Machine shops and inspection rooms need to check milled, turned and cast parts against their drawings without sending them out. They want a bridge coordinate measuring machine that fits a normal inspection room and runs under program or by joystick. The operator standing at it must also be able to lock any one axis, and to creep any axis by hand.

It takes the customer's probe heads, which have a 14 mm shank and are 200 mm long with their stylus. Workholding uses M8 clamping screws. A separate controller cabinet, not part of this job, supplies 48 V and 24 V. The shop supplies air at 6 to 8 bar. People work beside the machine, so no finger may reach a driven nip.

| Item | Target or limit |
|---|---|
| Yearly volume | 200 |
| Measuring volume, width x depth x height | 500 x 600 x 400 mm |
| Part on the table | 300 kg |
| Width of part that passes the uprights | 550 mm |
| Probe head | 2 kg |
| Travel speed, all axes | 400 mm/s |
| Length error, mapped, to ISO 10360-2 at 20 °C | 3 µm + L/250 (L in mm) |
| Hand creep | steps of 2 µm or less |
| Space taken, with all travel | 1,050 wide x 1,400 deep x 2,600 mm high |
| Height of work surface | 650 to 850 mm |
| Mass | 700 kg |
| Electrical power | 330 W |
| Air used | 30 l/min, free air |
| Air or power lost | every axis stops within 100 mm; the probe does not drop |
| Works cost, without controller and probe head | €20,000 |

The designer's answer:

**Moving 65 kg instead of 540**

Something has to travel 600 mm front to back: either the bridge or the table. A moving table suits accuracy, but it carries the part with it. Even a granite table only 700 mm long, 780 wide and 150 thick weighs 243 kg; with a 300 kg part it needs about 540 N at 1 m/s². With 600 mm of travel and 40 mm to stop in at each end it would sweep 1,380 mm, and the room allows 1,400 with drives and covers. So the table stands still and the bridge moves. I estimate bridge, carriage, ram and probe head at 65 kg, which needs 65 N.

The table is black granite, 780 x 1,050 x 150 mm. Treated roughly as a strip over the 740 mm between its supports, it sags 2,950 × 740³ / (48 × 60,000 × 2.19 × 10⁸) = 2 µm under the part. At 100 mm thick that would be over 6 µm. The length follows from the bridge's foot: 360 mm of foot plus 680 mm between hard stops is 1,040.

Three supports carry the table, so an uneven floor cannot twist it. Loads at the left corners lie outside that triangle, so two screws wait 1 mm below the granite there. The stand is welded from square steel tube. A 5 kN support load at the middle of the 640 mm side rail gives 800 N m, or about 55 MPa at its 22 mm hole.

**Floating on twenty pads**

Recirculating ball guides would add friction and copy their rails' errors. Air pads average a lapped surface and don't wear while they float, so I use them on all axes. At 5 bar and a 4 µm film I count on a little over half the supply pressure across a pad: 0.56 × 0.5 MPa × 3,019 mm² ≈ 840 N for the 62 mm size and 670 N for the 55 mm one.

Under the drive leg, two pads run on the table's top, two on its side, and two sprung ones on a 45° face cut into the underside. The sprung pads press with 490 N each, which puts 980/√2/2 = 346 N on each side pad. Even with all the weight on the drive side, a top pad carries (693 + 638)/2 = 666 N. Acceleration adds about 190 N, so the film thins a little while the bridge speeds up. The sprung pads sit 29 mm inboard of the top pair, and so also hold down the single pad in the slim left leg.

The beam is a hollow aluminium extrusion with its own sloping ways, hard anodised and lapped. Solid granite of that outline would weigh about 46 kg against 17. By hand I get a second moment near 19 × 10⁶ mm⁴, so a 240 N carriage at midspan bends it about 2 µm, which the error map takes out.

The carriage sits on the beam like a saddle: three pads in front, two behind, and one sprung pad on a strap underneath. That strap must pass between the legs. Its waist is 64 mm, and 64 + 554 mm of travel is 618 in a gap of 643. Two 55 mm pads abreast would strike the drive leg's cover: at the right stop they would reach 271 + 55 = 326 mm from the table's middle, and the cover stands at 318. So one has to do.

Seven smaller pads guide the 52 mm square ram. Its face travels from 204 to 604 mm above the table, so the 200 mm head clears the granite by 4 mm at the bottom of the range.

**Pushing without disturbing**

Linear motors or ground screws would eat much of the cost aim, so each axis has a catalogue servo, a 5:1 toothed belt and a long belt. Belt stretch stays out of the reading, because a tape scale on each axis reads to 0.1 µm. A spring-steel flexure ties belt to slide: stiff along the belt, soft across it.

A 0.32 N m motor gives 0.32 × 5 / 0.0119 m × 0.95 = 127 N on Y and Z, and 0.19 N m gives 76 N on X. The needs at 1 m/s² are about 65, 6 and under 30 N. At 400 mm/s the motor turns at 1,600 rpm. Y is driven at one side only, since a central drive would need a slot through the table, or a bridge that closes under it through the stand. At the 150 N current limit, with a lever of about 0.4 m, a side pad sees 150 × 0.4 / 0.3 = 200 N, still below its 346 N preload.

The ram and head weigh about 53 N. A counterweight would double that mass on the carriage, and a spring changes its force over 400 mm. A graphite piston in a 16 mm glass bore carries it at 53/201 = 0.26 MPa, with no seal to rub. The tube is bonded rigidly only at its foot, since aluminium grows more than glass.

**Stopping**

All three motors have spring-applied brakes. A check valve traps the air under the balance piston, and a 0.4 litre receiver keeps the pads afloat while the slides stop. Beyond the measuring range a limit switch trips at 2 mm, and hydraulic dampers follow.

**Two hundred a year**

That volume pays for patterns and simple forming tools, but not for large injection moulds. The foot, drive leg and carriage body are sand-cast A356, drafted 1 to 1.5° and milled where they seat. Beam, ram and ram housing have their own extrusions. The shaped covers are vacuum-formed ABS, 2.5 mm thick. Brackets are cut from stock angle or from sheet. Granite, motors, belts, scales, dampers, valves and the matched glass and piston are bought.

**Leads, assembly and reach**

One cable chain runs under the table's right edge. The bundle climbs beside the drive leg, inside its cover, passes through the beam and enters a second chain behind it, hidden by a sheet trough. Both chains bend at 38 mm.

The stand comes first, then table and Y drive. The bridge is dowelled together and lowered on its pads, and the side and sprung pads follow. The leads are laid up the drive leg before its covers close. Then come carriage, X drive, upper frame, ram and the other covers. Spanners reach the pad adjusters from the side with the machine afloat; the one in the slim leg has a hatch.

Three switches on the corner panel lock the axes through their brakes. A detented knob on each axis asks the controller for 1 µm a click.

**Check against the brief**

- Measuring volume: met, 500 x 600 x 400 mm, with hard stops at 554, 680 and 424.
- 300 kg part: met on strength, about 55 MPa in the rail, and at most three times that at the hole's edge, against the steel's 235 MPa; sag to be tested.
- 550 mm part: met, 643 mm between the legs.
- Probe head: met within the measuring range, 14 mm socket and 2 kg balanced. At the lower hard stop the ram's face is 192 mm above the table, so an overrun could drive a 200 mm head into the granite. The controller's own travel limit, which isn't in the model, must therefore be set at 204 mm; at 1 m/s² it slows the ram from 0.4² / 2 = 0.08 m above that. Should this limit fail, the head can still strike, so this stays open: the ram's range, with its switches and dampers, must move up by more than 8 mm, and the buyer be asked whether measuring may start over 12 mm above the granite.
- M8 clamping: met, 23 threaded inserts.
- Speed: met, 400 mm/s needs 1,600 rpm, and the motors' rated power and torque mean about 3,000.
- Length error: to be tested. There is no temperature sensor, and 500 mm of aluminium grows 12 µm per degree, so the map holds only near 20 °C. A beam 0.4 °C off uses up the 5 µm allowed over that length, so sensors on it and on the ram, also aluminium, and a correction in the controller must be added. Because of the side drive, points must be taken at slow, steady speed.
- Axis lock: met, one switch each. Creep: 1 µm is commanded; whether the slide follows is to be tested. Program and joystick act through the controller, by the base's two sockets.
- Space: met, 928 mm over knob and end cap, 1,270 mm from panel to the beam's end caps at the rear stop, 2,349 mm high.
- Work surface: met, 750 mm.
- Mass: met, 590 kg estimated; to be weighed.
- Power: three motors at rated torque give about 140 W at full speed, which leaves room for losses; to be tested. The motors take the cabinet's 48 V, the brakes, valve and switches its 24 V.
- Air: twenty 0.15 mm jets at about 1 l/min each make 20 l/min, and the balance piston's leak and its regulator's bleed come on top; to be tested. The main regulator brings the shop's 6 to 8 bar down to 5.
- Stopping: 127 N on 65 kg takes 41 mm from full speed, plus 0.4 mm per millisecond of brake delay; to be tested. The Z motor's brake holds the ram, with 127 N against 53 N; the trapped air helps only at first, since it leaks past a piston without a seal.
- Nips: guarded, and to be tried with a test finger. The Y and X belts leave their guards by slots 6 and 8 mm wide. A hand could reach round a plain plate in front of the X return pulley, so a bent steel guard shuts in its front, back and belt side, and the end plate its fourth. The guard stands 1.5 mm above the pulley's bracket and 2 mm below the beam cover. Its slots begin 61 - 35 = 26 mm from where belt and pulley meet, and no other gap is over 3 mm. At the left stop the carriage stays 3 mm away from it.
- Cost: not costed; the parts list has to be priced against the €20,000 before release. Belts with stock servos, formed covers and the welded tube stand serve it.
- Volume: the processes suit 200 a year.

design.py (build123d, millimetres) builds the pieces and their assembly, and ends with product, the parts list, where each made piece names the folder of its shop programs. Its other words: bodies: what moves as one, the first standing still; joins: how the copies of a body hold; joints: a tree, each at 0 in the pose drawn; stops: copies that meet at the end of a range; couples: gears, screws, belts and cables; followers: pushed along until they touch; cables: drawn only; order: each copy with the way it comes from, and how far; show: about six seconds of the product at work; carries: the load of its use; yearly: how many are made in a year; spec: the ratings, loads, sizes and flows of such a product; drives: what moves each axis; tools: tool points with their payload. Part 1 of 5:

FILE: design.py
"""Moving-bridge coordinate measuring machine, 500 x 600 x 400: air bearings, belt drives and tape scales."""

import math
from collections import defaultdict
from contextlib import contextmanager
from functools import cache

from build123d import *


RIGHT, BACK, UP = Vector(1, 0, 0), Vector(0, 1, 0), Vector(0, 0, 1)


def slope(degrees):
    return math.tan(math.radians(degrees))


def frame(origin, z, x=None):
    return Location(Plane(origin, x_dir=x, z_dir=z))


def seats(way, points):
    """Screw seats: each lies in the joint face, with its z toward the screw's head."""
    return [frame(point, way) for point in points]


def on(place, spots):
    return [place * spot for spot in spots]


def lifted(spots, height):
    return [spot * Pos(0, 0, height) for spot in spots]


# ---------------------------------------------------------------- Threads and screws (ISO 261, ISO 273 medium)
PITCH = {3: 0.5, 4: 0.7, 5: 0.8, 6: 1.0, 8: 1.25, 20: 2.5}
CLEARANCE = {3: 3.4, 4: 4.5, 5: 5.5, 6: 6.6, 8: 9.0}
HEAD_SINK, HEAD_SINK_D = 4.5, 8  # counterbore for ISO 4762 M4
# A screw through thin sheet stretches too little to stay tight: it takes a ribbed lock washer (DIN 9250)
# A screw on a plastic cover takes a wave washer (DIN 137 B), which spreads its load and follows the creep
WASHERS = {"Lock washer M4": (4.3, 7, 0.6), "Lock washer M6": (6.4, 10, 0.8), "Wave washer M4": (4.3, 9, 0.5)}  # bore, outside, height as tightened
DRILL_POINT = slope(31)
LEAD_IN = 0.5
SHELL, RIM_GAP = 2.5, 0.3  # wall of the formed covers, and how far a trimmed rim stays off its neighbour
PAINT = 0.1  # room under a fitting for a cover's paint
SHEET, SHEET_BEND = 2, 2  # thickness and inside radius of the bent pieces
THICK = 4  # thickness and inside radius of the bent brackets that are tapped M4 or take a hand's force
G18, G18_PITCH, G18_L = 9.728, 0.907, 6.5  # ISO 228 G1/8
DOWEL, DOWEL_L, DOWEL_PRESS, DOWEL_SLIP, DOWEL_HOLE_L = 6, 20, 5.99, 6.02, 10.5  # ISO 2338; two locate each joint of the measuring frame

# ---------------------------------------------------------------- Table; its frame lies in the middle of the top
TABLE_W, TABLE_L, TABLE_T, TABLE_TOP = 780, 1050, 150, 750
EDGE, END = TABLE_W / 2, TABLE_L / 2
LIP, GROOVE_DEPTH, GROOVE_W = 22, 68, 113  # the 45 degree guide cut into the underside
INSERT_D, INSERT_L, INSERT_SUNK, INSERT_M, INSERT_THREAD = 16, 30, 0.5, 8, 20
INSERT_PITCH, INSERT_ROW = 225, 120
INSERTS = [(x * INSERT_PITCH, row * INSERT_ROW) for row in range(-4, 5) for x in ((-0.5, 0.5) if row % 2 else (-1, 0, 1))]
NAME_PLATE, NAME_PLATE_AT = (100, 48, 0.5), (-337, -END, -123)
TABLE = Pos(0, 0, TABLE_TOP)

# ---------------------------------------------------------------- Stand; its frame is the floor
POST, POST_WALL, POST_R, POST_Z0, POST_Z1 = 100, 8, 12, 105, 510
POST_LEFT, POST_RIGHT, POST_Y = -305, 260, 370
RAIL, RAIL_WALL, RAIL_R, RAIL_LOW, RAIL_HIGH = 60, 6, 9, 230, 470
CROSS_RAIL_L, SIDE_RAIL_L = POST_RIGHT - POST_LEFT - POST, 2 * POST_Y - POST
STAND_MID = (POST_LEFT + POST_RIGHT) / 2
END_CAP, END_CAP_T, SPINDLE_OFF = 90, 20, 24
SUPPORT_X, SUPPORT_PLATE = 165, (70, 40)  # three-point support
SPINDLE_M, SPINDLE_L, SPINDLE_SUNK, SPINDLE_HOLE = 20, 110, 3, 22
DISC_D, DISC_H, DISC_FLATS = 88, 30, 30
DISC = [(SPINDLE_M / 2, 0), (DISC_D / 2 - 1, 0), (DISC_D / 2, 1), (DISC_D / 2, 9), (18, 20), (18, DISC_H - 1), (17, DISC_H), (SPINDLE_M / 2, DISC_H)]
NUT_RECESS_D, NUT_RECESS_L = 48, 13  # in the sole: a jam nut locks the disc on its spindle there, with room for a socket
DISC_RECESS = [(NUT_RECESS_D / 2 + LEAD_IN, 0), (NUT_RECESS_D / 2, LEAD_IN), (NUT_RECESS_D / 2, NUT_RECESS_L), (SPINDLE_M / 2, NUT_RECESS_L)]
ISOLATOR_D, ISOLATOR_T = 84, 10
TILT_GAP = 1

# ---------------------------------------------------------------- Air bearings
# At 5 bar and a film of 0.004 the pads carry 840, 670, 300 and 130 N; the film closes at half as much again
FILM = 0.02  # the air film is 0.004 to 0.01
PADS = {"Foot pad": (62, 16), "Large pad": (55, 16), "Ram pad": (36, 12), "Small pad": (24, 12)}  # diameter, height
PAD_RIM, PAD_CROWN, PORT_Z, PORT_SEAT_D, PORT_SEAT_L = 10, 14, 5, 8.5, 1  # the nipple's gasket lies on a spot face
JET, JET_SEAT, JET_L, JET_SUNK = 0.15, 2, 2, 0.03
# Scribed V grooves spread the air to a ring of this share of the diameter. They hold a tenth of the film's air, so that the film damps and cannot hammer
FEED_RING, FEED_DEPTH = 0.8, 0.06
BALL, BALL_RISE = 6, 1  # the ball's centre stands this far outside the pad's cone
CONE_R = round(BALL / 2 * math.sqrt(2) - BALL_RISE, 2)
BALL_SEAT, BALL_SUNK = 6.1, 0.3  # the ball is bonded in a drilled seat, with its centre this far inside
BALL_SEAT_L = round(BALL_SUNK + BALL / 2 * math.hypot(1, DRILL_POINT) - BALL_SEAT / 2 * DRILL_POINT, 2)
ADJUSTER_D, ADJUSTER_PITCH, ADJUSTER_L, SPRUNG_ADJUSTER_L, ADJUSTER_BORE, ADJUSTER_BORE_L = 10, 0.75, 28, 22, 3.1, 7
ADJUSTER_FLATS, ADJUSTER_HEAD = 7, 5  # an open spanner sets it from the side, with the machine afloat
CUP_D, CUP_H, CUP_PIN, CUP_PIN_L = 8.8, 6, 3, 7.5
KEEPER_BORE, KEEPER_CORD, KEEPER_GROOVE, KEEPER_GROOVE_W, KEEPER_Z = 1.8, 0.7, 1.9, 0.9, 11  # an O-ring on the pin keeps discs and cup in the adjuster
# Discs of 8 x 3.2 x 0.5: thickness of a layer, height as set. Two in series give 305 N from 1.4 free, and are flat after 0.15; two pairs give 490 N from 2.4
PACKS = {"Disc springs": (0.5, 1.15), "Paired disc springs": (1.0, 2.2)}
GAP, WALL = 24, 14  # from a way to the wall that holds the adjusters, and that wall
SEAT_D = 22

# ---------------------------------------------------------------- Belt drives
# In a drive's frame z is the shaft and z = 0 the middle of the long belt
BELT_W, BELT_BACK, SHORT_BELT_BACK = 9, 1.7, 1.2
PULLEY_TEETH, PULLEY_PITCH, PULLEY_D, PULLEY_GROOVE, PULLEY_DEPTH = 15, 5, 22.73, 3.1, 2.1  # HTD 5M
PINION_TEETH, PINION_D, WHEEL_TEETH, WHEEL_D, CENTRES = 15, 13.56, 75, 70.86, 70.6  # HTD 3M, belt 288 long
FINE_GROOVE, FINE_DEPTH, WHEEL_FLANGE, WHEEL_FLANGE_T = 2, 1.2, 75, 1
PULLEY_TIP, FINE_TIP = 0.5, 0.3  # tip radii of HTD 5M and 3M pulleys; they clear the fillets at the roots of the belts' teeth
TEETH_W, FLANGE_D, FLANGE_T, HUB_D, HUB_L = 11, 28, 1.5, 18, 7
PULLEY_L = TEETH_W + FLANGE_T + HUB_L
STRAND = PULLEY_D / 2 + BELT_BACK
SHAFT_D, SHAFT_FIT, SHAFT_FLAT, SHAFT_HEAD_D, SHAFT_HEAD_L, RING_L = 8, 7.98, 3.5, 12, 2, 1.5
SET_SCREW = 4  # on the flats; all go in with threadlocker
BEARING_D, BEARING_W, BEARING_SEAT, JOURNAL = 22, 7, 22.02, 8.007  # 608, bonded in an H7 seat and pressed on a k5 journal
CARTRIDGE_D, CARTRIDGE_L, CARTRIDGE_FLANGE, CARTRIDGE_FLANGE_T, CARTRIDGE_BORE, CARTRIDGE_PLAY = 26, 32, 46, 8, 19, 0.04
ANGLE_T, ANGLE_FOOT, BRACKET_HALF = 8, 40, 28
WHEEL_Z = -TEETH_W / 2 - 1 - TEETH_W - HUB_L
DRIVE_FACE, RETURN_FACE = WHEEL_Z - RING_L, TEETH_W / 2 - PULLEY_L - RING_L
DRIVE_SHAFT_L = CARTRIDGE_L - DRIVE_FACE + PULLEY_L - TEETH_W / 2
DISC_SPIGOT, RETURN_SHAFT_SHORT = 2, 2.5  # the return pulley's second flange sits in its bore, and is drawn toward the shaft's end
RETURN_SHAFT_L = CARTRIDGE_L + RING_L + PULLEY_L - RETURN_SHAFT_SHORT
SLEEVE_L = CARTRIDGE_L - 2 * BEARING_W
DRIVE_REACH, RETURN_REACH, DRIVE_LENGTH, TAKE_UP, MOTOR_TAKE_UP, SLOT_PLAY = 42, 35, 98, 3, 1, 0.2
MOTOR, SHORT_MOTOR_L, MOTOR_L, MOTOR_PILOT, MOTOR_PCD, MOTOR_SHAFT_L = 40, 106, 136, 30, 46, 25  # 40 mm servo flange; 60 and 100 W, each with its brake
MOTOR_TURN = 20  # brings the motor's screws out from under the belt
CARTRIDGE_SEATS = seats(UP, [(0, s * 17.5, -ANGLE_T) for s in (1, -1)])
MOTOR_SEATS = seats(UP, [(s * MOTOR_PCD / 2 * math.sqrt(0.5), s * MOTOR_PCD / 2 * math.sqrt(0.5), 0) for s in (1, -1)])
MOTOR_PLACE = Pos(CENTRES, 0, DRIVE_FACE - ANGLE_T)
MOTOR_SCREWS = on(Rot(0, 0, MOTOR_TURN), MOTOR_SEATS)
FOOT_HOLE = 26
DRIVE_SEATS = seats(BACK, [(x, -DRIVE_REACH, DRIVE_FACE - FOOT_HOLE) for x in (-12, 36)])
X_DRIVE_SEATS = seats(RIGHT, [(-DRIVE_REACH, y, DRIVE_FACE - FOOT_HOLE) for y in (-16, 16)])
RETURN_SEATS = seats(RIGHT, [(-RETURN_REACH, y, RETURN_FACE - FOOT_HOLE) for y in (-16, 16)])
# A jack screw draws the return cartridge along its slots by a thread in its flange: through the bracket's foot, or through a plate on its nose
RETURN_NOSE, JACK_Z, JACK_PLATE = 27, -ANGLE_T - CARTRIDGE_FLANGE_T / 2, (34, 21, 4)
JACK_THREAD = frame((-CARTRIDGE_FLANGE / 2, 0, JACK_Z), -RIGHT)
FOOT_JACK, NOSE_JACK = frame((-RETURN_REACH, 0, RETURN_FACE + JACK_Z), -RIGHT), frame((RETURN_NOSE, 0, RETURN_FACE + JACK_Z), RIGHT)
NOSE_SEATS = seats(RIGHT, [(RETURN_NOSE, s * 11, RETURN_FACE - ANGLE_T / 2) for s in (1, -1)])
# In a coupling's frame x runs along the belt and z = 0 is the belt's back
JAW_L, JAW_H, JAW_W, JAW_SCREW, JAW_CAP_T, FLEXURE_T, FLEXURE_SPAN = 30, 8, 20, 11, 3, 1.2, 44
POST_L, POST_H, POST_FROM, POST_TO = 36, 10, 7.5, GAP - 6.5
JAW_SEATS = seats(UP, [(s * 7, JAW_SCREW, 0) for s in (1, -1)])
POST_SEATS = seats(BACK, [(FLEXURE_SPAN + s * 13, POST_TO, -POST_H / 2) for s in (1, -1)])

# ---------------------------------------------------------------- Stops, scales, air and cable fittings
# Each limit switch trips just outside the measuring range and cuts its drive's current. A damper then stops the slide from full speed within the run-out:
# Y 5.6 J with 160 N, X 2.1 J with 85 N, Z 0.45 J with 45 N, which lifts no pad. The damper's body is the hard stop
TRIP, RUN_OUT, STROKE = 2, {"Y": 40, "X": 27, "Z": 12}, {"Y": 35, "X": 25, "Z": 10}
DAMPER_D, DAMPER_PITCH, DAMPER_DEAD_L, PLUNGER_D = 10, 1, 28, 4
SENSOR_D, SENSOR_PITCH, SENSOR_L, SENSOR_GAP = 8, 1, 28, 2  # the slide passes across the switch's face, and cannot strike it
# In a stop's frame z = 0 is the face that it stands on, x = 0 the front of the damper's body, and the slide comes from -x
STOP_H, STOP_FOOT, STOP_T, STOP_W, STOP_AXIS, STOP_PAIR, DAMPER_OUT = 45, 30, 8, 32, GAP + WALL / 2, 8, 10
STOP_SEATS = seats(UP, [(DAMPER_OUT + 22, s * STOP_PAIR, 0) for s in (1, -1)])
TAPE_W, TAPE_T, TAPE_OVER = 6, 0.2, 40
READER, READER_RIDE, READER_SPACER = (44, 14, 16.2), 0.8, 7
READER_SEATS = seats(UP, [(s * 12, 0, READER_RIDE + READER[2]) for s in (1, -1)])
MANIFOLD, PORT_M, PORT_L, OUTLET_PITCH = (80, 24, 12), 5, 5, 12
MANIFOLD_SEATS = seats(UP, [(s * 33, s * 7.5, 0) for s in (1, -1)])
MANIFOLD_ENDS = [frame((s * MANIFOLD[0] / 2, 0, MANIFOLD[2] / 2), RIGHT * s) for s in (-1, 1)]
MANIFOLD_OUTLETS = [frame((k * OUTLET_PITCH, s * MANIFOLD[1] / 2, MANIFOLD[2] / 2), BACK * s) for s in (1, -1) for k in (-1.5, -0.5, 0.5, 1.5)]
BARB_L = 10
REGULATOR, REGULATOR_NECK, REGULATOR_CAP = (30, 30, 40), 16, 32
REGULATOR_PORTS = [frame((s * REGULATOR[0] / 2, 0, -14), RIGHT * s) for s in (-1, 1)]
KNOB_D, KNOB_L, KNOB_BORE, KNOB_BORE_L, KNOB_SCREW = 24, 20, 6.1, 15, 5
# In a fine feed's frame z = 0 is the outside of the cover that it stands in
ENCODER_D, ENCODER_L, BUSH_D, BUSH_OUT, BUSH_NUT_H, FEED_SHAFT, FEED_FLAT, KNOB_OUT = 16, 10, 9, 2.6, 2, 6, 1.5, 3
CHAIN_W, CHAIN_H, CHAIN_R, CHAIN_LINK, CHAIN_OFF = 55, 15, 38, 20, 18
# In a chain's frame the fixed end lies at the origin and the lower run goes toward +x
CHAIN_SEATS = seats(-UP, [(8, s * 24, 0) for s in (1, -1)])
CHAIN_TOP = CHAIN_H + 2 * CHAIN_R
CHAIN_TAB, CHAIN_TAB_H = 3, 36
CHAIN_END_SEATS = seats(BACK, [(x, -CHAIN_W / 2 - CHAIN_OFF, CHAIN_TOP + 26) for x in (8, 32)])
BOARD_T, BOARD_R, BOARD_HOLE, BOARD_LIFT = 1.6, 2, 3.2, 8
INTERLOCK_BOARD, INTERLOCK_HOLES = (104, 76), [(x * 47, y * 33) for x in (1, -1) for y in (1, -1)]
JUNCTION_BOARD, JUNCTION_HOLES = (84, 44), [(x * 37, y * 17) for x in (1, -1) for y in (1, -1)]
INTERLOCK_PLUGS = {"controller": (-21, -31), "panel": (26, -31), "valve": (-26, 31), "pressure": (-8, 31), "stop": (10, 31)}
JUNCTION_PLUGS = {"trunk in": (0, -15), "trunk on": (0, 1), "reader 1": (-13, 16), "reader 2": (13, 16), "limit 1": (-36, -5), "limit 2": (-36, 5), "limit 3": (-25, -5), "limit 4": (-25, 5),
                  "feed": (-26, -15), "probe": (36, 0)}
PLUG_H = 12

# ---------------------------------------------------------------- Y axis
# The foot's frame lies on the table's right edge, midway between the pads
Y_TRAVEL, BRIDGE_Y = 600, -40
FOOT = TABLE * Pos(EDGE, BRIDGE_Y, 0)
FOOT_HALF, FOOT_WING, FOOT_DROP, PAD_SPAN = 180, 64, 180, 150
CAST_STOCK, CAST_DRAFT, FOOT_STEP = 3, 1.5, 10
TOP_PAD_X, SIDE_PAD_Z, SLANT_PAD = -36, -106, (-65, -107)  # the slanted pads pull inboard of the top ones, and so hold the slim leg down too
SLANT = Vector(-1, 0, -1).normalized()
Y_TOP_PADS = [frame((TOP_PAD_X, s * PAD_SPAN, 0), UP, BACK * -s) for s in (-1, 1)]
Y_SIDE_PADS = [frame((0, s * PAD_SPAN, SIDE_PAD_Z), RIGHT, BACK * -s) for s in (-1, 1)]
Y_SLANT_PADS = [frame((SLANT_PAD[0], s * PAD_SPAN, SLANT_PAD[1]), SLANT, BACK * -s) for s in (-1, 1)]
ARM_W, ARM_TOP, ARM_BOTTOM, ARM_ROOT, ARM_ROOT_TOP, ARM_NOSE = 36, -158, -178, 4, -138, 14
ARM_SEATS = seats(RIGHT, [(GAP, 0, z) for z in (-148, -168)])
Y_BELT_X, Y_BELT_Z, Y_TAPE_Z = GAP - POST_TO, -60, -140
SHIELD_T, SHIELD_SLOT = 3, 6  # a steel shield on each end of the table shuts the pulleys off, and takes the damper's blow
Y_DRIVE = frame((EDGE + Y_BELT_X, END + SHIELD_T + DRIVE_REACH, Y_BELT_Z), RIGHT, -UP)
Y_RETURN = frame((EDGE + Y_BELT_X, -END - SHIELD_T - RETURN_REACH, Y_BELT_Z), RIGHT, -BACK)
Y_COUPLING = frame((Y_BELT_X, -28, Y_BELT_Z - STRAND), -UP, BACK)
Y_READER = frame((0, 0, Y_TAPE_Z), RIGHT, BACK)
Y_DAMPER_AT, DAMPER_BLOCK = (12.5, -14), (3, 22, -25, 9)  # x and z of the dampers; their blocks' inner face, length, bottom and top
Y_DAMPER_Y, DAMPER_BLOCK_Y = END - Y_TRAVEL / 2 - RUN_OUT["Y"], 161
Y_DAMPERS = [frame((Y_DAMPER_AT[0], s * Y_DAMPER_Y, Y_DAMPER_AT[1]), BACK * s, UP) for s in (-1, 1)]
DAMPER_BLOCK_SEATS = seats(RIGHT, [(GAP, s * 6, 3) for s in (1, -1)])
DAMPER_BLOCKS = [Pos(0, s * DAMPER_BLOCK_Y) for s in (-1, 1)]
Y_LIMIT_Y, Y_LIMIT_Z = 120, -68
Y_MANIFOLD = frame((GAP + WALL, -30, -32), RIGHT, BACK)
Y_BOARD = frame((GAP + WALL, 132, -34), RIGHT, BACK)
HOSE_HOLE = 11
FOOT_HOSE_HOLES = seats(RIGHT, [(GAP, s * 88, z) for s in (-1, 1) for z in (2, SIDE_PAD_Z, -166)]) + seats(RIGHT, [(GAP, 50, Y_TAPE_Z)])
CABLE_SLOT = (52, 70, 18, 48)  # x, y, width, length: the cable way up the drive leg
GUARD_GAP, GUARD_TOP, GUARD_BOTTOM = 16, -28, -77  # belt guard under the table's edge
GUARD_NOTCH, GUARD_NOTCH_Z = Y_TRAVEL / 2 + TRIP + Y_LIMIT_Y, -58  # the belt clamp runs in it, and the limit switches sense its ends
Y_LIMITS = [frame((GUARD_GAP + SHEET + SENSOR_GAP, s * Y_LIMIT_Y, Y_LIMIT_Z), RIGHT, BACK) for s in (-1, 1)]
GUARD_PATH = [(1, GUARD_TOP - SHEET / 2), (GUARD_GAP + SHEET / 2, GUARD_TOP - SHEET / 2), (GUARD_GAP + SHEET / 2, GUARD_BOTTOM)]
GUARD_SEATS = seats(RIGHT, [(0, y, -41) for y in (-450, -150, 150, 450)])

# Drive leg, in the foot's frame
LEG_H = 737
LEG_BODY, LEG_WALL, LEG_FLANGE, LEG_REAR, LEG_FRONT_LOW, LEG_FRONT_HIGH = 38, 6, 18, 120, -58, 8
LEG_BOLT_X = 52
LEG_LOW_SEATS = seats(UP, [(s * LEG_BOLT_X, y, GAP + WALL) for s in (1, -1) for y in (-42, 106)])
LEG_HIGH_SEATS = seats(-UP, [(s * LEG_BOLT_X, y, LEG_H) for s in (1, -1) for y in (28, 106)])
LEG_DOWEL_AT = [(LEG_BOLT_X, 12), (-LEG_BOLT_X, 80)]
LEG_LOW_DOWELS, LEG_HIGH_DOWELS = seats(UP, [(x, y, GAP + WALL) for x, y in LEG_DOWEL_AT]), seats(-UP, [(x, y, LEG_H) for x, y in LEG_DOWEL_AT])
LEG_COVER_HALF, LEG_COVER_DRAFT, LEG_COVER_R, LEG_COVER_EDGE, LEG_COVER_SPACER = 72, 3, 10, 7, 30  # two formed halves, with a seam down the middle
LEG_COVER_SIDE = [(-7, 760), (-103, 113), (-214, 49), (-214, -230), (212, -230), (212, 30), (187, 62), (133, 760)]
SKIRT, SKIRT_DROP = 5, -190
SKIRT_STEPS = [(2, SKIRT), (30, -1)]  # the skirt steps round the table, and passes outside the corner panel and the drive cover
LEG_BOSS_X, LEG_BOSS_D, LEG_BOSSES = LEG_COVER_HALF - SHELL - LEG_COVER_SPACER, 18, [(-24, 170), (102, 170), (34, 640)]
LEG_BOSS_STOCK = 2

# ---------------------------------------------------------------- Beam and X axis
# The beam's frame lies in its underside, over the middle of the table
BEAM_IN_FOOT = Pos(-EDGE, 40, LEG_H)
BEAM = FOOT * BEAM_IN_FOOT
BEAM_LEFT, BEAM_RIGHT = -EDGE, EDGE + LEG_COVER_HALF
BEAM_NOSE, BEAM_TAIL, BEAM_LIP, BEAM_H, FRONT_SLOPE, REAR_SLOPE = -58, 135, 17, 153, 50, 70
BEAM_WALL, BEAM_FLOOR, BEAM_ROOM, BEAM_ROOM_R = 8, 14, (-24, 106, 124), 5
BEAM_END_HOLES = [(-37, 14), (120, 14), (70, 138)]
FRONT_WAY = Pos(0, BEAM_NOSE, BEAM_LIP) * Rot(FRONT_SLOPE, 0, 0)
REAR_WAY = Pos(0, BEAM_TAIL, BEAM_LIP) * Rot(0, 0, 180) * Rot(REAR_SLOPE, 0, 0)
BEAM_PORT, BEAM_PORT_D = REAR_WAY * Pos(-425, 45, 0), 40
SLIM, SLIM_WALL, SLIM_R, SLIM_Y, SLIM_PLAY = (65, 100), 3, 5, -5, 0.8  # its blocks are drawn against the outer and the rear wall only
SLIM_LEG = Pos(BEAM_LEFT + SLIM[0] / 2, SLIM_Y, 0)
SLIM_PAD_Y, SLIM_HOSE_Y, SLIM_HOSE_HOLE = -12, 38, 9
LEG_HEAD_H = 40
LEG_HEAD, LEG_BLOCK = Pos(0, 0, -LEG_HEAD_H), Pos(0, 0, GAP - LEG_H)
LEG_HEAD_SEATS = seats(-UP, [(s * 18, y, LEG_HEAD_H) for s in (1, -1) for y in (-10, 22)])
BLOCK_SEATS = seats(-RIGHT, [(SLIM_WALL - SLIM[0] / 2, y, WALL / 2) for y in (-36, 6)]) + seats(BACK, [(x, SLIM[1] / 2 - SLIM_WALL, WALL / 2) for x in (-16, 16)])
LEG_HEAD_SIDE_SEATS = BLOCK_SEATS + on(Pos(0, 0, LEG_HEAD_H - WALL), BLOCK_SEATS)
SLIM_SEATS = on(LEG_HEAD, LEG_HEAD_SIDE_SEATS) + on(LEG_BLOCK, BLOCK_SEATS)
# Behind a hatch in the outer wall, spanners reach the adjuster that levels the beam
WINDOW, HATCH, WINDOW_R = (46, 20), (66, 24), 4
HATCH_PLACE = frame((-SLIM[0] / 2, SLIM_PAD_Y, GAP + WALL + WINDOW[1] / 2 - LEG_H), -RIGHT, BACK)
HATCH_SEATS = seats(UP, [(s * 28, 0, 0) for s in (1, -1)])
PLATE_T, PLATE_INSET = 8, 5
CAP_SIDE, CAP_SPACER, CAP_DRAFT, CAP_R, CAP_EDGE = [(-61, -3), (150, -50), (265, -50), (265, 148), (55, 156), (-61, 18)], 16, 4, 14, 11
CAP_DEPTH, CAP_SCREWS = PLATE_T + CAP_SPACER + SHELL, [(10, 30), (160, 100)]
CAP_FLAT, CAP_CROWN, CAP_CROWN_R = (-18, 116), 12, 100  # above and below its flat, the cap's face falls away
TROUGH_FRONT, TROUGH_REAR, TROUGH_FLOOR, TROUGH_TOP, TROUGH_LIP = 188, 262, -47, 146, 142
APRON_TOP, APRON_ENDS, APRON_LOW = 4, (-372, 324), -34  # the apron hides the chain; behind the legs it is cut down, to pass under the bars and the motor
TROUGH_PATH = [(TROUGH_FRONT, APRON_TOP), (TROUGH_FRONT, TROUGH_FLOOR + SHEET / 2), (TROUGH_REAR - SHEET / 2, TROUGH_FLOOR + SHEET / 2), (TROUGH_REAR - SHEET / 2, TROUGH_TOP - SHEET / 2),
               (TROUGH_LIP, TROUGH_TOP - SHEET / 2)]
BAR, BAR_L, BAR_MID = 14, 150, 50
BAR_END_HOLES, BAR_REAR_HOLES = (-40, 40), (-62, 62)
X_TRAVEL, X_FROM, CARRIAGE_X = 500, -256, -26
X_BELT_Y, X_BELT_Z, X_TAPE_Y, X_STOP_Y = 217, 110, 20, BEAM_TAIL - STOP_W / 2
X_DRIVE = frame((BEAM_RIGHT - DRIVE_REACH, X_BELT_Y, X_BELT_Z), UP, -RIGHT)
X_RETURN = frame((BEAM_LEFT + RETURN_REACH, X_BELT_Y, X_BELT_Z), UP, RIGHT)
STRAP_HALF, STRAP_WAIST, STRAP_WAIST_Y = 58, 32, (-60, 145)  # the waist runs between the legs, and meets the switches and dampers
X_MID = X_FROM + X_TRAVEL / 2
X_STOPS = [frame((X_MID + s * (X_TRAVEL / 2 + RUN_OUT["X"] + STRAP_WAIST), X_STOP_Y, 0), -UP, RIGHT * s) for s in (-1, 1)]
X_LIMITS = [frame((X_MID + s * (X_TRAVEL / 2 + TRIP + STRAP_WAIST), -5, SENSOR_GAP - GAP), UP) for s in (-1, 1)]
# In a nip guard's frame the end plate lies at x = 0, and the belt toward +y
NIP_REACH, NIP_FOOT, NIP_H, NIP_Y, NIP_Z = 127, 26, 50, 168, 117
# The guard boxes the X return pulley in, between its bracket and the beam cover; at its left stop the carriage's outrigger stays 4 away
NIP_FRONT, NIP_END, NIP_BACK, NIP_LOW = 23, 59, 75, X_BELT_Z + RETURN_FACE + 1.5 - NIP_Z
NIP_PATH = [(THICK / 2, -NIP_FOOT), (THICK / 2, NIP_FRONT), (NIP_END, NIP_FRONT), (NIP_END, NIP_BACK), (3, NIP_BACK)]
NIP_SEATS = seats(RIGHT, [(0, -18, s * 10) for s in (1, -1)])
NIP_GUARD, DRIVE_GUARD = Pos(BEAM_LEFT, NIP_Y, NIP_Z), Pos(BEAM_RIGHT, NIP_Y, NIP_Z)
# Drive guard, drive bracket and beam cover box the X drive in; the belt leaves by two slots
DRIVE_GUARD_FRONT, DRIVE_GUARD_GAP, X_BRACKET_FRONT, BELT_SLOT, BELT_SLOT_OVER = 6, 2, 34, 8, 3.5
DRIVE_GUARD_PATH = [(-THICK / 2, -NIP_FOOT), (-THICK / 2, DRIVE_GUARD_FRONT), (-NIP_REACH, DRIVE_GUARD_FRONT), (-NIP_REACH, TROUGH_REAR - SHEET - DRIVE_GUARD_GAP - NIP_Y)]
DRIVE_GUARD_SEATS = on(Rot(0, 180, 0), NIP_SEATS)
X_FEED = frame((BEAM_LEFT - CAP_DEPTH, 205, 4), -RIGHT, BACK)

# ---------------------------------------------------------------- Carriage; its frame is the beam's, under the tower
CARRIAGE = BEAM * Pos(CARRIAGE_X, 0, 0)
SADDLE_HALF, SADDLE_WING, SADDLE_DRAFT, SADDLE_R = 62, 100, 1, 6
SADDLE_FRONT, SADDLE_REAR, SADDLE_TOP = -83, 174, 175
SADDLE_IN, SADDLE_OUT, SADDLE_ROOM, WING_W = 22.5, 41, (-63, 156, 160), 40
X_PAD_SPAN, LOW_WAY, HIGH_WAY, REAR_PAD_WAY, UNDER_PAD_Y = 78, 37, 143, 55, 88
X_FRONT_PADS = [FRONT_WAY * Pos(s * X_PAD_SPAN, LOW_WAY) * Rot(0, 0, 90) for s in (-1, 1)] + [FRONT_WAY * Pos(0, HIGH_WAY) * Rot(0, 0, 180)]
X_REAR_PADS = [REAR_WAY * Pos(s * X_PAD_SPAN, REAR_PAD_WAY) * Rot(0, 0, 90) for s in (1, -1)]
X_UNDER_PAD = frame((0, UNDER_PAD_Y, 0), -UP, BACK)
X_READER = frame((0, X_TAPE_Y, 0), -UP, RIGHT)
STRAP_SEATS = seats(-UP, [(x, y, -GAP) for x in (-48, 48) for y in (SADDLE_FRONT + 10, SADDLE_REAR - 9)])
X_COUPLING = frame((28, X_BELT_Y - STRAND, X_BELT_Z), -BACK, -RIGHT)
OUTRIGGER_T, OUTRIGGER_X, OUTRIGGER_TOP = THICK, (-42, 24), X_BELT_Z - POST_TO
OUTRIGGER_PATH = [(SADDLE_REAR + OUTRIGGER_T / 2, -18), (SADDLE_REAR + OUTRIGGER_T / 2, OUTRIGGER_TOP - OUTRIGGER_T / 2), (X_BELT_Y + 1, OUTRIGGER_TOP - OUTRIGGER_T / 2)]
OUTRIGGER_SEATS = seats(BACK, [(x, SADDLE_REAR, z) for x, z in ((-30, -8), (12, -8), (-9, 14))])
X_CHAIN_END = -2
X_CHAIN = frame((X_MID + X_CHAIN_END, SADDLE_REAR + OUTRIGGER_T + CHAIN_OFF + CHAIN_W / 2, TROUGH_FLOOR + SHEET), UP, -RIGHT)
X_CHAIN_SHOE = Pos(X_CHAIN_END - 40, X_CHAIN.position.Y, X_CHAIN.position.Z)

# ---------------------------------------------------------------- Ram and Z axis, in the carriage's frame
Z_TRAVEL, RAM_LOW, RAM_Z = 400, -533, -358
RAM_X, RAM_Y, RAM_W, RAM_L, RAM_BORE, RAM_EDGE = -10, -138, 52, 870, 44, 1
RAM_IN_CARRIAGE = Pos(RAM_X, RAM_Y, RAM_Z)
RAM = CARRIAGE * RAM_IN_CARRIAGE
RAM_GAP, HOUSING_WALL, HOUSING_R, HOUSING_ROOM_R, HOUSING_Z0, HOUSING_Z1 = 17, 12, 8, 3, -57, 253
HOUSING = RAM_W + 2 * (RAM_GAP + HOUSING_WALL)
HOUSING_FRONT, HOUSING_RIGHT = RAM_Y - HOUSING / 2, RAM_X + HOUSING / 2
Z_LOW, Z_MID, Z_HIGH, TWIN = -24, 104, 232, 13


def ram_face(way, z, port, across=0):
    return frame(Vector(RAM_X + across, RAM_Y, z) + way * (RAM_W / 2), way, port)


# The pads that square the ram face front and right, where they can be set; the reader lies between two of them, so that a knock can only open its gap
Z_SMALL_PADS = [ram_face(-BACK, Z_LOW, UP, s * TWIN) for s in (-1, 1)]
Z_FIXED_PADS = [ram_face(-BACK, Z_HIGH, -UP), ram_face(RIGHT, Z_LOW, UP), ram_face(RIGHT, Z_HIGH, -UP)]
Z_SPRUNG_PADS = [ram_face(BACK, Z_MID, UP), ram_face(-RIGHT, Z_MID, UP)]
Z_TAPE_Y = -22
Z_READER = frame((RAM_X + RAM_W / 2, RAM_Y + Z_TAPE_Y, 60), RIGHT, UP)
READER_LEAD, LEAD_HOLE = frame((HOUSING_RIGHT, RAM_Y + Z_TAPE_Y, 96), RIGHT), 9
BOLT_XS, ACCESS_D, HOSE_WINDOW = (RAM_X - 32, RAM_X + 32), 12, (14, 58, 140)
DECK_T, DECK_HALF, DECK_REAR = 12, 56, 112
DECK_TOP = SADDLE_TOP + DECK_T
HOUSING_SEATS = seats(-BACK, [(x, SADDLE_FRONT, z) for x in BOLT_XS for z in (-6, 30)])
DECK_EDGE_SEATS = seats(-BACK, [(x, SADDLE_FRONT, SADDLE_TOP + DECK_T / 2) for x in BOLT_XS])
HOUSING_DOWELS = seats(-BACK, [(x, SADDLE_FRONT, 12) for x in BOLT_XS])
DECK_SEATS = seats(UP, [(x, y, SADDLE_TOP) for x in (-27, 44) for y in (52, 96)])
DECK_DOWELS = seats(UP, [(10, y, SADDLE_TOP) for y in (44, 104)])
MAST_T, MAST_X, MAST_TOP = 12, BOLT_XS[0], 841
MAST_FACE = MAST_X + MAST_T / 2
MAST_FOOT_SEATS, MAST_DOWELS = (seats(-UP, [(MAST_X, y, DECK_TOP) for y in ys]) for ys in ((-48, 8, 84), (-20, 68)))
MAST_FOOT_GRIP, MAST_FOOT_SINK_D = 5.5, 11
MAST_TOP_SEATS = seats(UP, [(MAST_X, y, MAST_TOP) for y in (-48, 0)])
MAST_FRONT, MAST_REAR_LOW, MAST_REAR_HIGH, MAST_NOSE = SADDLE_FRONT + 1, 105, 50, -60
MAST_SIDE = [(MAST_FRONT, DECK_TOP), (MAST_REAR_LOW, DECK_TOP), (MAST_REAR_LOW, 350), (MAST_REAR_HIGH, 450), (MAST_REAR_HIGH, MAST_TOP), (MAST_NOSE, MAST_TOP), (MAST_NOSE, 330), (MAST_FRONT, 260)]
# A rib makes a T of the frame, against the belt's pull and the carriage's sway; it arches over the motor and stands on the deck
RIB_T, RIB_Y, RIB_FOOT, RIB_ARCH, RIB_ARCH_R, RIB_HEAD, RIB_GRIP = 8, 34, (36, DECK_HALF), 246, 12, 36, 7.5
RIB_SIDE = [(MAST_FACE, RIB_ARCH), (RIB_FOOT[0], RIB_ARCH), (RIB_FOOT[0], DECK_TOP), (RIB_FOOT[1], DECK_TOP), (RIB_FOOT[1], 330), (RIB_HEAD, MAST_TOP), (MAST_FACE, MAST_TOP)]
RIB_SEATS = seats(-RIGHT, [(MAST_FACE, RIB_Y, z) for z in range(305, MAST_TOP, 100)])
RIB_FOOT_SEAT, RIB_TOP_SEAT = frame((sum(RIB_FOOT) / 2, RIB_Y, DECK_TOP), -UP), frame((20, RIB_Y, MAST_TOP), UP)
MAST_WINDOWS, MAST_WINDOW = [(-8, z) for z in (415, 545, 675)], (56, 105, 15)
CROWN_T = 8
Z_BELT_Y = -78
Z_DRIVE = frame((MAST_FACE + DRIVE_REACH, Z_BELT_Y, 284), -BACK, -UP)
Z_RETURN = frame((MAST_FACE + DRIVE_REACH, Z_BELT_Y, MAST_TOP - RETURN_REACH), -BACK, -UP)
RAM_CAP_T, Z_STOP_Y, TONGUE_X = 12, 10, -15
TONGUE_MID, TONGUE_REACH = RAM_LOW + RAM_L + (Z_TRAVEL + RAM_CAP_T) / 2, (Z_TRAVEL + RAM_CAP_T) / 2
Z_STOPS = [frame((MAST_FACE, Z_STOP_Y, TONGUE_MID + s * (TONGUE_REACH + RUN_OUT["Z"])), RIGHT, UP * s) for s in (-1, 1)]
Z_LIMITS = [frame((RAM_X + TONGUE_X - SENSOR_GAP, -20, TONGUE_MID + s * (TONGUE_REACH + TRIP)), -RIGHT, UP) for s in (-1, 1)]
MAST_LEAD, MAST_LEAD_HOLE = frame((MAST_FACE, 72, 368), RIGHT), 13
X_MANIFOLD = frame((MAST_X - MAST_T / 2, 52, 262), -RIGHT, UP)
Z_MANIFOLD = frame((RAM_X, HOUSING_FRONT, HOSE_WINDOW[2]), -BACK, UP)
Z_BOARD = frame((MAST_FACE, 77, 305), RIGHT, UP)
# Counterbalance: a graphite piston floats in a glass bore, with no seal to rub
TUBE_D, TUBE_BORE, TUBE_Z0, TUBE_L, TUBE_PLAY = 22, 16, -46, 446, 0.05
BALANCE_ARM_T = 20
TUBE_AT = Pos(HOUSING_RIGHT + 14, Z_BELT_Y - POST_TO - BALANCE_ARM_T / 2, 0)
HOLDER_R, HOLDER_H, HOLDER_EAR, HOLDER_EAR_T, HOLDER_ZS, SOCKET_L = 14, 26, 27, 8, (-60, 150), 12
BED_D, BED_L = 24, 24  # the tube is fixed in its foot only: the holder beds it in soft silicone, since aluminium grows more than glass
HOLDER_SEATS = seats(RIGHT, [(-HOLDER_R, -21, z) for z in (8, 20)])
PISTON_D, PISTON_L, PISTON_THREAD, ROD_D, ROD_THREAD = 15.94, 14, 7, 5, 25  # the piston's play is 0.01
RELIEF_REGULATOR = frame((RAM_X, -235, 30), UP, RIGHT)
RELIEF_PATH = [(HOUSING_FRONT - SHEET / 2, 62), (HOUSING_FRONT - SHEET / 2, RELIEF_REGULATOR.position.Z + SHEET / 2), (-255, RELIEF_REGULATOR.position.Z + SHEET / 2)]
RELIEF_HALF, RELIEF_SEATS = 22, seats(-BACK, [(RAM_X + s * 14, HOUSING_FRONT, 52) for s in (1, -1)])
# In the ram's frame, which lies in the face of the head flange
HEAD_T, HEAD_SPIGOT, SHANK_D = 16, 14, 14  # 14 mm probe head shank
PROBE_SOCKET, PROBE_SOCKET_D, PROBE_SOCKET_L = frame((0, RAM_W / 2, HEAD_T / 2), BACK), 8, 15  # in the rear side, clear of any head
PROBE_WAY, PROBE_WAY_D = Pos(0, 15, HEAD_T + HEAD_SPIGOT), 5.5
RAM_CORNERS = [(x * 20, y * 20) for x in (1, -1) for y in (1, -1)]
ARM_Y = TUBE_AT.position.Y - RAM_Y
ROD_X = TUBE_AT.position.X - RAM_X
BALANCE_ARM = Pos(0, ARM_Y, RAM_L + RAM_CAP_T)
JOINT_D, JOINT_SEAT, JOINT_W, JOINT_Z, JOINT_CLEAR = 14, 13.98, 6, 68, 11  # spherical bearing GE5
BALANCE_ARM_SIDE = [(-22, 0), (38, 0), (38, JOINT_Z - 8), (46, JOINT_Z), (ROD_X + 11, JOINT_Z), (ROD_X + 11, JOINT_Z + 14), (14, JOINT_Z + 14), (14, 12), (-22, 12)]
BALANCE_ARM_SEATS = seats(UP, [(x, 0, 0) for x in (-14, 4)])
RAM_CAP_PLAN = [(-26, -26), (26, -26), (26, 14), (38, 22), (38, 42), (-4, 42), (-4, 132), (14, 132), (14, 164), (TONGUE_X, 164), (TONGUE_X, 100), (-24, 60), (-26, 42)]
Z_COUPLING = frame((Z_DRIVE.position.X + STRAND - RAM_X, Z_BELT_Y - RAM_Y, RAM_L - 11), RIGHT, UP)
ROD_L, ROD_TOP = 453, JOINT_Z + 12

# ---------------------------------------------------------------- Carriage and tower covers, in the carriage's frame
SEAM = -66
TOWER_HALF, TOWER_TOP, TOWER_FRONT, TOWER_REAR, TOWER_R = 86, 862, -226, 137.5, 26
TOWER_TAPER, TOWER_LEAN, FRONT_DRAFT, REAR_DRAFT, TOP_DRAFT = 0.5, 2, 4, 2.5, 3
HOOD_HALF, HOOD_FRONT, HOOD_BOTTOM, HOOD_TOP, HOOD_SLOPE, HOOD_DRAFT, HOOD_R, BLEND_R = 129, -300, -72, 153, 24, 2, 18, 10
RECESS_HALF, RECESS_FROM, RECESS_DEPTH, RECESS_R, RECESS_EDGE = 52, 385, 7, 24, 5
BEAM_CLEAR, BEAM_NOTCH_R, RAM_CLEAR = 4, 10, 3
STRAP_ZS, SEAM_STRAP, SEAM_SCREW = (215, 500, 790), (20, 26), 16
HOOD_BASE = Pos(RAM_X, SEAM, HOOD_BOTTOM) * Rot(-HOOD_DRAFT, 0, 0) * Pos(0, 0, SHELL)  # the inside of the hood's floor
HOOD_SCREW_X, HOOD_BRACKET_HALF = 35, 44
HOOD_SEATS = [HOOD_BASE * frame((s * HOOD_SCREW_X, -148, 0), -UP) for s in (1, -1)]
HOOD_BRACKET_SEATS = seats(-BACK, [(RAM_X + s * HOOD_SCREW_X, HOUSING_FRONT, -49) for s in (1, -1)])
Z_FEED = HOOD_BASE * frame((12, -169, -SHELL), -UP, RIGHT)
TOWER_SPACERS = [(MAST_REAR_LOW, 240), (MAST_REAR_HIGH, 500), (MAST_REAR_HIGH, 800)]

# ---------------------------------------------------------------- Corner panel and covers on the base
PANEL = Pos(321, -END, -4)
PANEL_HALF, PANEL_H, PANEL_DEPTH, PANEL_SLOPE, PANEL_LEAN, PANEL_DRAFT, PANEL_R, PANEL_EDGE = 91, 148, 100, 17, 13, 2.5, 36, 6
PANEL_FACE = Rot(PANEL_SLOPE, 0, 0)
PANEL_BASE = Pos(0, 0, -PANEL_H) * Rot(-PANEL_DRAFT, 0, 0) * Rot(180, 0, 0)
SWITCHES = [PANEL_FACE * Pos(x, -58) * Rot(0, 0, 90) for x in (-45, 0, 45)]
PANEL_SEATS = [PANEL_BASE * Pos(x, 28, -SHELL) for x in (-38, -12)]
PANEL_GLAND, GLAND_D = PANEL_BASE * Pos(22, 32), 20
PANEL_BRACKET_X = (-48, -2)
PANEL_BRACKET_SEATS = seats(-BACK, [(x, -SHIELD_T, -48) for x in (-38, -12)])
PANEL_SIDE = Plane((PANEL_HALF, 0, 0), x_dir=(slope(PANEL_DRAFT), 1, 0), z_dir=(1, -slope(PANEL_DRAFT), -slope(PANEL_DRAFT)))
Y_FEED = Location(PANEL_SIDE) * Pos(-48, -33)
FRONT_SHIELD_INSET, FRONT_SHIELD_TOP = 3.5, -4.5  # it lies within the panel's rim
TUB, TUB_SPACER, TUB_DRAFT, TUB_R, GROMMET_D = (184, 156), 85, 3, 14, 25
TUB_SCREWS = [(66, 56), (6, 56), (66, 18)]
TUB_PORTS = [Pos(x, -TUB[1] / 2, 0) * Rot(-TUB_DRAFT, 0, 0) * frame((0, 0, 45), -BACK) for x in (-22, 22)]
DRIVE_TUB_SIZE, DRIVE_TUB_SCREWS = (258, 170), [(107, 66), (-66, 66), (74, -42)]
DRIVE_TUB = frame((289, END + SHIELD_T, -93), BACK, -RIGHT)
DRIVE_TUB_PORT = Pos(95, -DRIVE_TUB_SIZE[1] / 2, 0) * Rot(-TUB_DRAFT, 0, 0) * frame((0, 0, 45), -BACK)
STOP_BUTTON, STOP_BUTTON_D, BUTTON_PEG, BUTTON_PEG_D = Pos(0, 42, TUB_SPACER + SHELL), 22, Pos(15.5, 0), 3  # its peg takes the twist that releases it
# The service plate hangs on the right rails and carries the Y chain
SERVICE_X, SERVICE_Y, SERVICE_Z0, TRAY_Z, TRAY_X, TRAY_LIP = POST_RIGHT + RAIL / 2, (-315, 315), 205, 463, 402, 20
SERVICE_PATH = [(SERVICE_X + SHEET / 2, SERVICE_Z0), (SERVICE_X + SHEET / 2, TRAY_Z - SHEET / 2), (TRAY_X, TRAY_Z - SHEET / 2), (TRAY_X, TRAY_Z + TRAY_LIP)]
RAIL_SCREWS, RAIL_SCREW_DROP = (-295, -185, 185, 295), 18
SERVICE_SEATS = seats(RIGHT, [(SERVICE_X, y, z) for y in RAIL_SCREWS[:2] + RAIL_SCREWS[3:] for z in (RAIL_LOW + RAIL_SCREW_DROP, RAIL_HIGH - RAIL_SCREW_DROP)])
SERVICE_TUB = frame((SERVICE_X + SHEET, 195, 352), RIGHT, BACK)
# The two sockets differ in size, so that their leads cannot be swapped
SOCKETS, SOCKET_D, MOTOR_SOCKET_D = [frame((SERVICE_X, y, 296), -RIGHT, BACK) for y in (136, 180)], 24, 28
SERVICE_GLAND = frame((SERVICE_X, 220, 296), -RIGHT)
INTERLOCK = frame((SERVICE_X + SHEET, 190, 358), RIGHT, BACK)
MODULE, MODULE_Z = 42, 400
MODULES = [frame((SERVICE_X + SHEET, 30 - k * MODULE, MODULE_Z), RIGHT, -BACK) for k in range(5)]
MODULE_SEATS = seats(-UP, [(0, s * 12, 0) for s in (1, -1)])
# Behind a check valve the receiver keeps the pads afloat for 2 s after the air fails; the brakes need 0.3 s
RECEIVER_D, RECEIVER_L, RECEIVER_AXIS, LINE_VALVE_L = 60, 190, 34, 25
RECEIVER = frame((SERVICE_X + SHEET, -255, 310), RIGHT, UP)
RECEIVER_SEATS = seats(-UP, [(s * 50, 0, 0) for s in (1, -1)])
RECEIVER_PORTS = [frame((s * RECEIVER_L / 2, 0, RECEIVER_AXIS), RIGHT * s) for s in (-1, 1)]
Y_CHAIN_END = -60
Y_CHAIN = frame((EDGE + GAP - CHAIN_OFF - CHAIN_W / 2, Y_CHAIN_END, TRAY_Z), UP, BACK)
Y_CHAIN_SHOE = frame((GAP - CHAIN_OFF - CHAIN_W / 2, Y_CHAIN_END, TRAY_Z - TABLE_TOP), UP, BACK)
TRAY_SLOT = (Y_CHAIN.position.X, -125, 48, 24)


# ================================================================ Features
def outline(points, radius=0.0, inset=0.0):
    """A polygon, moved inward by inset, with rounded corners."""
    with BuildSketch(mode=Mode.PRIVATE) as sketch:
        turn = sum(a[0] * b[1] - a[1] * b[0] for a, b in zip(points, [*points[1:], points[0]]))
        Polygon(*(points if turn > 0 else points[::-1]), align=None)
        if inset:
            offset(amount=-inset, kind=Kind.INTERSECTION)
        if radius:
            fillet(sketch.vertices(), radius)
    return sketch.sketch


def strip(path, thickness=SHEET, radius=SHEET_BEND):
    """The section of a bent sheet, from its middle line."""
    with BuildSketch(mode=Mode.PRIVATE) as sketch:
        with BuildLine():
            FilletPolyline(*path, radius=radius + thickness / 2)
        trace(line_width=thickness)
    return sketch.sketch


def prism(sketch, plane, start, end, taper=0.0, mode=Mode.ADD):
    """Extrudes a sketch from start to end along the plane's normal."""
    way = plane.z_dir * math.copysign(1, end - start)
    extrude(plane.offset(start) * sketch, amount=abs(end - start), dir=way, taper=taper, mode=mode)


def block(x0, x1, y0, y1, z0, z1, mode=Mode.ADD):
    with Locations(((x0 + x1) / 2, (y0 + y1) / 2, (z0 + z1) / 2)):
        Box(abs(x1 - x0), abs(y1 - y0), abs(z1 - z0), mode=mode)


def revolved(profile):
    return Solid.revolve(Face(Wire.make_polygon([(r, 0, z) for r, z in profile])), 360, Axis.Z)


def turned(profile, spots=(Location(),), mode=Mode.ADD):
    """Revolves a profile of (radius, z) about each spot's z."""
    add([spot * revolved(profile) for spot in spots], mode=mode)


def barrel(d, z0, z1, spots=(Location(),), mode=Mode.ADD):
    turned([(0, z0), (d / 2, z0), (d / 2, z1), (0, z1)], spots, mode)


def hexagon(flats, z0, z1, mode=Mode.ADD):
    with BuildSketch(mode=Mode.PRIVATE) as sketch:
        RegularPolygon(flats / 2, 6, major_radius=False)
    prism(sketch.sketch, Plane.XY, z0, z1, mode=mode)


def rounded(width, height, radius, at=(0, 0)):
    with BuildSketch(mode=Mode.PRIVATE) as sketch:
        with Locations(at):
            if radius < min(width, height) / 2:
                RectangleRounded(width, height, radius)
            else:
                SlotOverall(max(width, height), min(width, height), rotation=90 * (height > width))
    return sketch.sketch


def hole(spots, d, z0, z1):
    barrel(d, z0, z1, spots, Mode.SUBTRACT)


def clear(spots, m, grip):
    """Clearance holes through what the screws clamp."""
    hole(spots, CLEARANCE[m], 0, grip)


def drill(spots, d, depth):
    turned([(0, 0), (d / 2, 0), (d / 2, -depth), (0, -depth - d / 2 * DRILL_POINT)], spots, Mode.SUBTRACT)

def tap(spots, m, depth):
    """Blind threads; the tap drill goes three pitches deeper."""
    core, end = round(m - PITCH[m], 1) / 2, depth + 3 * PITCH[m]
    turned([(0, 0), (m / 2, 0), (m / 2, -depth), (core, -depth), (core, -end), (0, -end - core * DRILL_POINT)], spots, Mode.SUBTRACT)


def tap_through(spots, m, depth):
    hole(spots, m, -depth, 0)


def dowel_seats(spots):
    """Blind, reamed, and tight on the dowel; the other piece lies toward each spot's z."""
    drill(spots, DOWEL_PRESS, DOWEL_HOLE_L)


def adjuster_holes(pads, start=GAP, wall=WALL):
    hole(pads, ADJUSTER_D, start - 4, start + wall)


def slot(x, y, width, length, z0, z1):
    prism(rounded(width, length, min(width, length) / 2, (x, y)), Plane.XY, z0, z1, mode=Mode.SUBTRACT)


def trim(origin, outward):
    """Takes off all that lies beyond a plane."""
    split(bisect_by=Plane(origin, z_dir=outward), keep=Keep.BOTTOM)


def drafted_block(faces, wall, open_ends, radius):
    """The block within faces (point, outward normal), wall inside them, rounded on all edges but those of its open ends."""
    with BuildPart(mode=Mode.PRIVATE) as body:
        Box(3000, 3000, 3000)
        for origin, outward in faces:
            trim(Vector(origin) - Vector(outward).normalized() * wall, outward)
        for origin, outward in open_ends:
            trim(origin, outward)
        rims = [Plane(origin, z_dir=outward) for origin, outward in open_ends]
        fillet([e for e in body.edges() if all(abs(rim.to_local_coords(e.center()).Z) > 0.01 for rim in rims)], radius - wall)
    return body.part


def drafted_tray(plane, points, depth, draft, corner, edge, wall, past, crown=None):
    """The form of a tray that opens at plane, wall inside its skin and running past its rim; a crown is its section across Y."""
    with BuildPart(mode=Mode.PRIVATE) as form:
        prism(outline(points, inset=wall - past * slope(draft)), plane, -past, depth - wall, taper=draft)
        for k, point in enumerate(points):
            before, here, after = (plane.from_local_coords(p) for p in (points[k - 1], point, points[(k + 1) % len(points)]))
            hollow = not form.part.is_inside(here + (before - here).normalized() * corner + (after - here).normalized() * corner + plane.z_dir)
            upright = [e for e in form.edges() if abs((e @ 1 - e @ 0).dot(plane.z_dir)) > 1]
            fillet(min(upright, key=lambda e: e.distance_to(here)), corner + wall if hollow else corner - wall)
        if crown:
            prism(crown, Plane.XZ, -1000, 1000, mode=Mode.INTERSECT)
        floor = [e for face in form.faces() if face.normal_at().dot(plane.z_dir) > 0.9 for e in face.edges()]
        fillet([e for e in floor if floor.count(e) == 1], edge - wall)
    return form.part


def shell(form):
    """A formed skin: the outer form less the tool's."""
    add(form(0, -RIM_GAP))
    add(form(SHELL, 5), mode=Mode.SUBTRACT)


def square(half_x, half_y):
    return [(-half_x, -half_y), (half_x, -half_y), (half_x, half_y), (-half_x, half_y)]


def points_at(points, z=0.0, way=UP):
    return seats(way, [(x, y, z) for x, y in points])


XZ = Plane((0, 0, 0), x_dir=RIGHT, z_dir=-BACK)


# ================================================================ Stand
def steel_tube(size, wall, radius, length):
    prism(rounded(size, size, radius), Plane.XY, -length / 2, length / 2)
    prism(rounded(size - 2 * wall, size - 2 * wall, radius - wall), Plane.XY, -length / 2, length / 2, mode=Mode.SUBTRACT)


@cache
def make_stand_leg():
    with BuildPart() as part:
        steel_tube(POST, POST_WALL, POST_R, POST_Z1 - POST_Z0)
    return part.part


@cache
def make_cross_rail():
    with BuildPart() as part:
        steel_tube(RAIL, RAIL_WALL, RAIL_R, CROSS_RAIL_L)
        # Takes a support spindle in the upper rails, and vents the lower ones
        hole(seats(BACK, [(0, RAIL / 2, SUPPORT_X - STAND_MID)]), SPINDLE_HOLE, -RAIL_WALL, 0)
    return part.part


@cache
def make_side_rail():
    with BuildPart() as part:
        steel_tube(RAIL, RAIL_WALL, RAIL_R, SIDE_RAIL_L)
        hole(seats(BACK, [(0, RAIL / 2, 0)]), SPINDLE_HOLE, -RAIL_WALL, 0)
        tap_through(seats(-RIGHT, [(-RAIL / 2, -RAIL_SCREW_DROP, z) for z in RAIL_SCREWS]), 6, RAIL_WALL)
    return part.part


@cache
def make_leg_plate():
    with BuildPart() as part:
        prism(rounded(END_CAP, END_CAP, POST_R - 5), Plane.XY, 0, END_CAP_T)
        hole([Pos(SPINDLE_OFF, SPINDLE_OFF)], SPINDLE_M, 0, END_CAP_T)
    return part.part


@cache
def make_support_plate():
    with BuildPart() as part:
        prism(rounded(*SUPPORT_PLATE, 5), Plane.XY, 0, END_CAP_T)
        hole([Location()], SPINDLE_M, 0, END_CAP_T)
    return part.part


@cache
def make_foot_disc():
    with BuildPart() as part:
        turned(DISC)
        turned([(SPINDLE_M / 2, 0)] + DISC_RECESS, mode=Mode.SUBTRACT)
        for side in (1, -1):
            block(-DISC_D / 2, DISC_D / 2, side * DISC_FLATS / 2, side * DISC_D / 2, DISC[4][1], DISC_H, Mode.SUBTRACT)
    return part.part


@cache
def make_isolator():
    with BuildPart() as part:
        barrel(ISOLATOR_D, 0, ISOLATOR_T)
    return part.part


# ================================================================ Table
REAR_SHIELD_SEATS = {6: lifted(on(Y_DRIVE, DRIVE_SEATS), -SHIELD_T), 4: on(DRIVE_TUB, points_at(DRIVE_TUB_SCREWS, -SHIELD_T))}
FRONT_SHIELD_SEATS = {6: lifted(on(Y_RETURN, RETURN_SEATS), -SHIELD_T), 4: lifted(on(PANEL, PANEL_BRACKET_SEATS), -SHIELD_T)}
TABLE_M6 = REAR_SHIELD_SEATS[6] + FRONT_SHIELD_SEATS[6]
TABLE_M4 = on(Pos(EDGE, 0, 0), GUARD_SEATS) + REAR_SHIELD_SEATS[4] + FRONT_SHIELD_SEATS[4]
TABLE_THREAD = 16


@cache
def make_table():
    """Black granite, lapped by the stone works, with its small side inserts already bonded."""
    lip, bottom = EDGE - LIP, -TABLE_T
    section = [(-EDGE, 0), (EDGE, 0), (EDGE, bottom), (lip, bottom), (lip - GROOVE_DEPTH, bottom + GROOVE_DEPTH), (lip - GROOVE_W, bottom + GROOVE_DEPTH), (lip - GROOVE_W, bottom), (-EDGE, bottom)]
    with BuildPart() as part:
        prism(outline(section), XZ, -END, END)
        chamfer(part.edges().group_by(Axis.Z)[-1], 1.5)
        hole(points_at(INSERTS), INSERT_D, -INSERT_L - INSERT_SUNK, 0)
        tap_through(TABLE_M6, 6, TABLE_THREAD)
        tap_through(TABLE_M4, 4, TABLE_THREAD)
    return part.part


INSERT_R = INSERT_D / 2 - 0.1
INSERT = [(0, -INSERT_L), (INSERT_R - LEAD_IN, -INSERT_L), (INSERT_R, LEAD_IN - INSERT_L), (INSERT_R, -LEAD_IN), (INSERT_R - LEAD_IN, 0), (0, 0)]


@cache
def make_table_insert():
    with BuildPart() as part:
        turned(INSERT)
        tap([Location()], INSERT_M, INSERT_THREAD)  # M8 x 1.25 clamping thread
    return part.part


@cache
def make_rating_plate():
    with BuildPart() as part:
        prism(rounded(*NAME_PLATE[:2], 3), Plane.XY, 0, NAME_PLATE[2])
    return part.part


# ================================================================ Air bearings
def pad_profile(d, height):
    return [(0, 0), (d / 2 - LEAD_IN, 0), (d / 2, LEAD_IN), (d / 2, PAD_RIM), (PAD_CROWN / 2, height), (CONE_R, height), (0, height - CONE_R)]


def pad_port(d):
    return frame((d / 2 - PORT_SEAT_L, 0, PORT_Z), RIGHT)
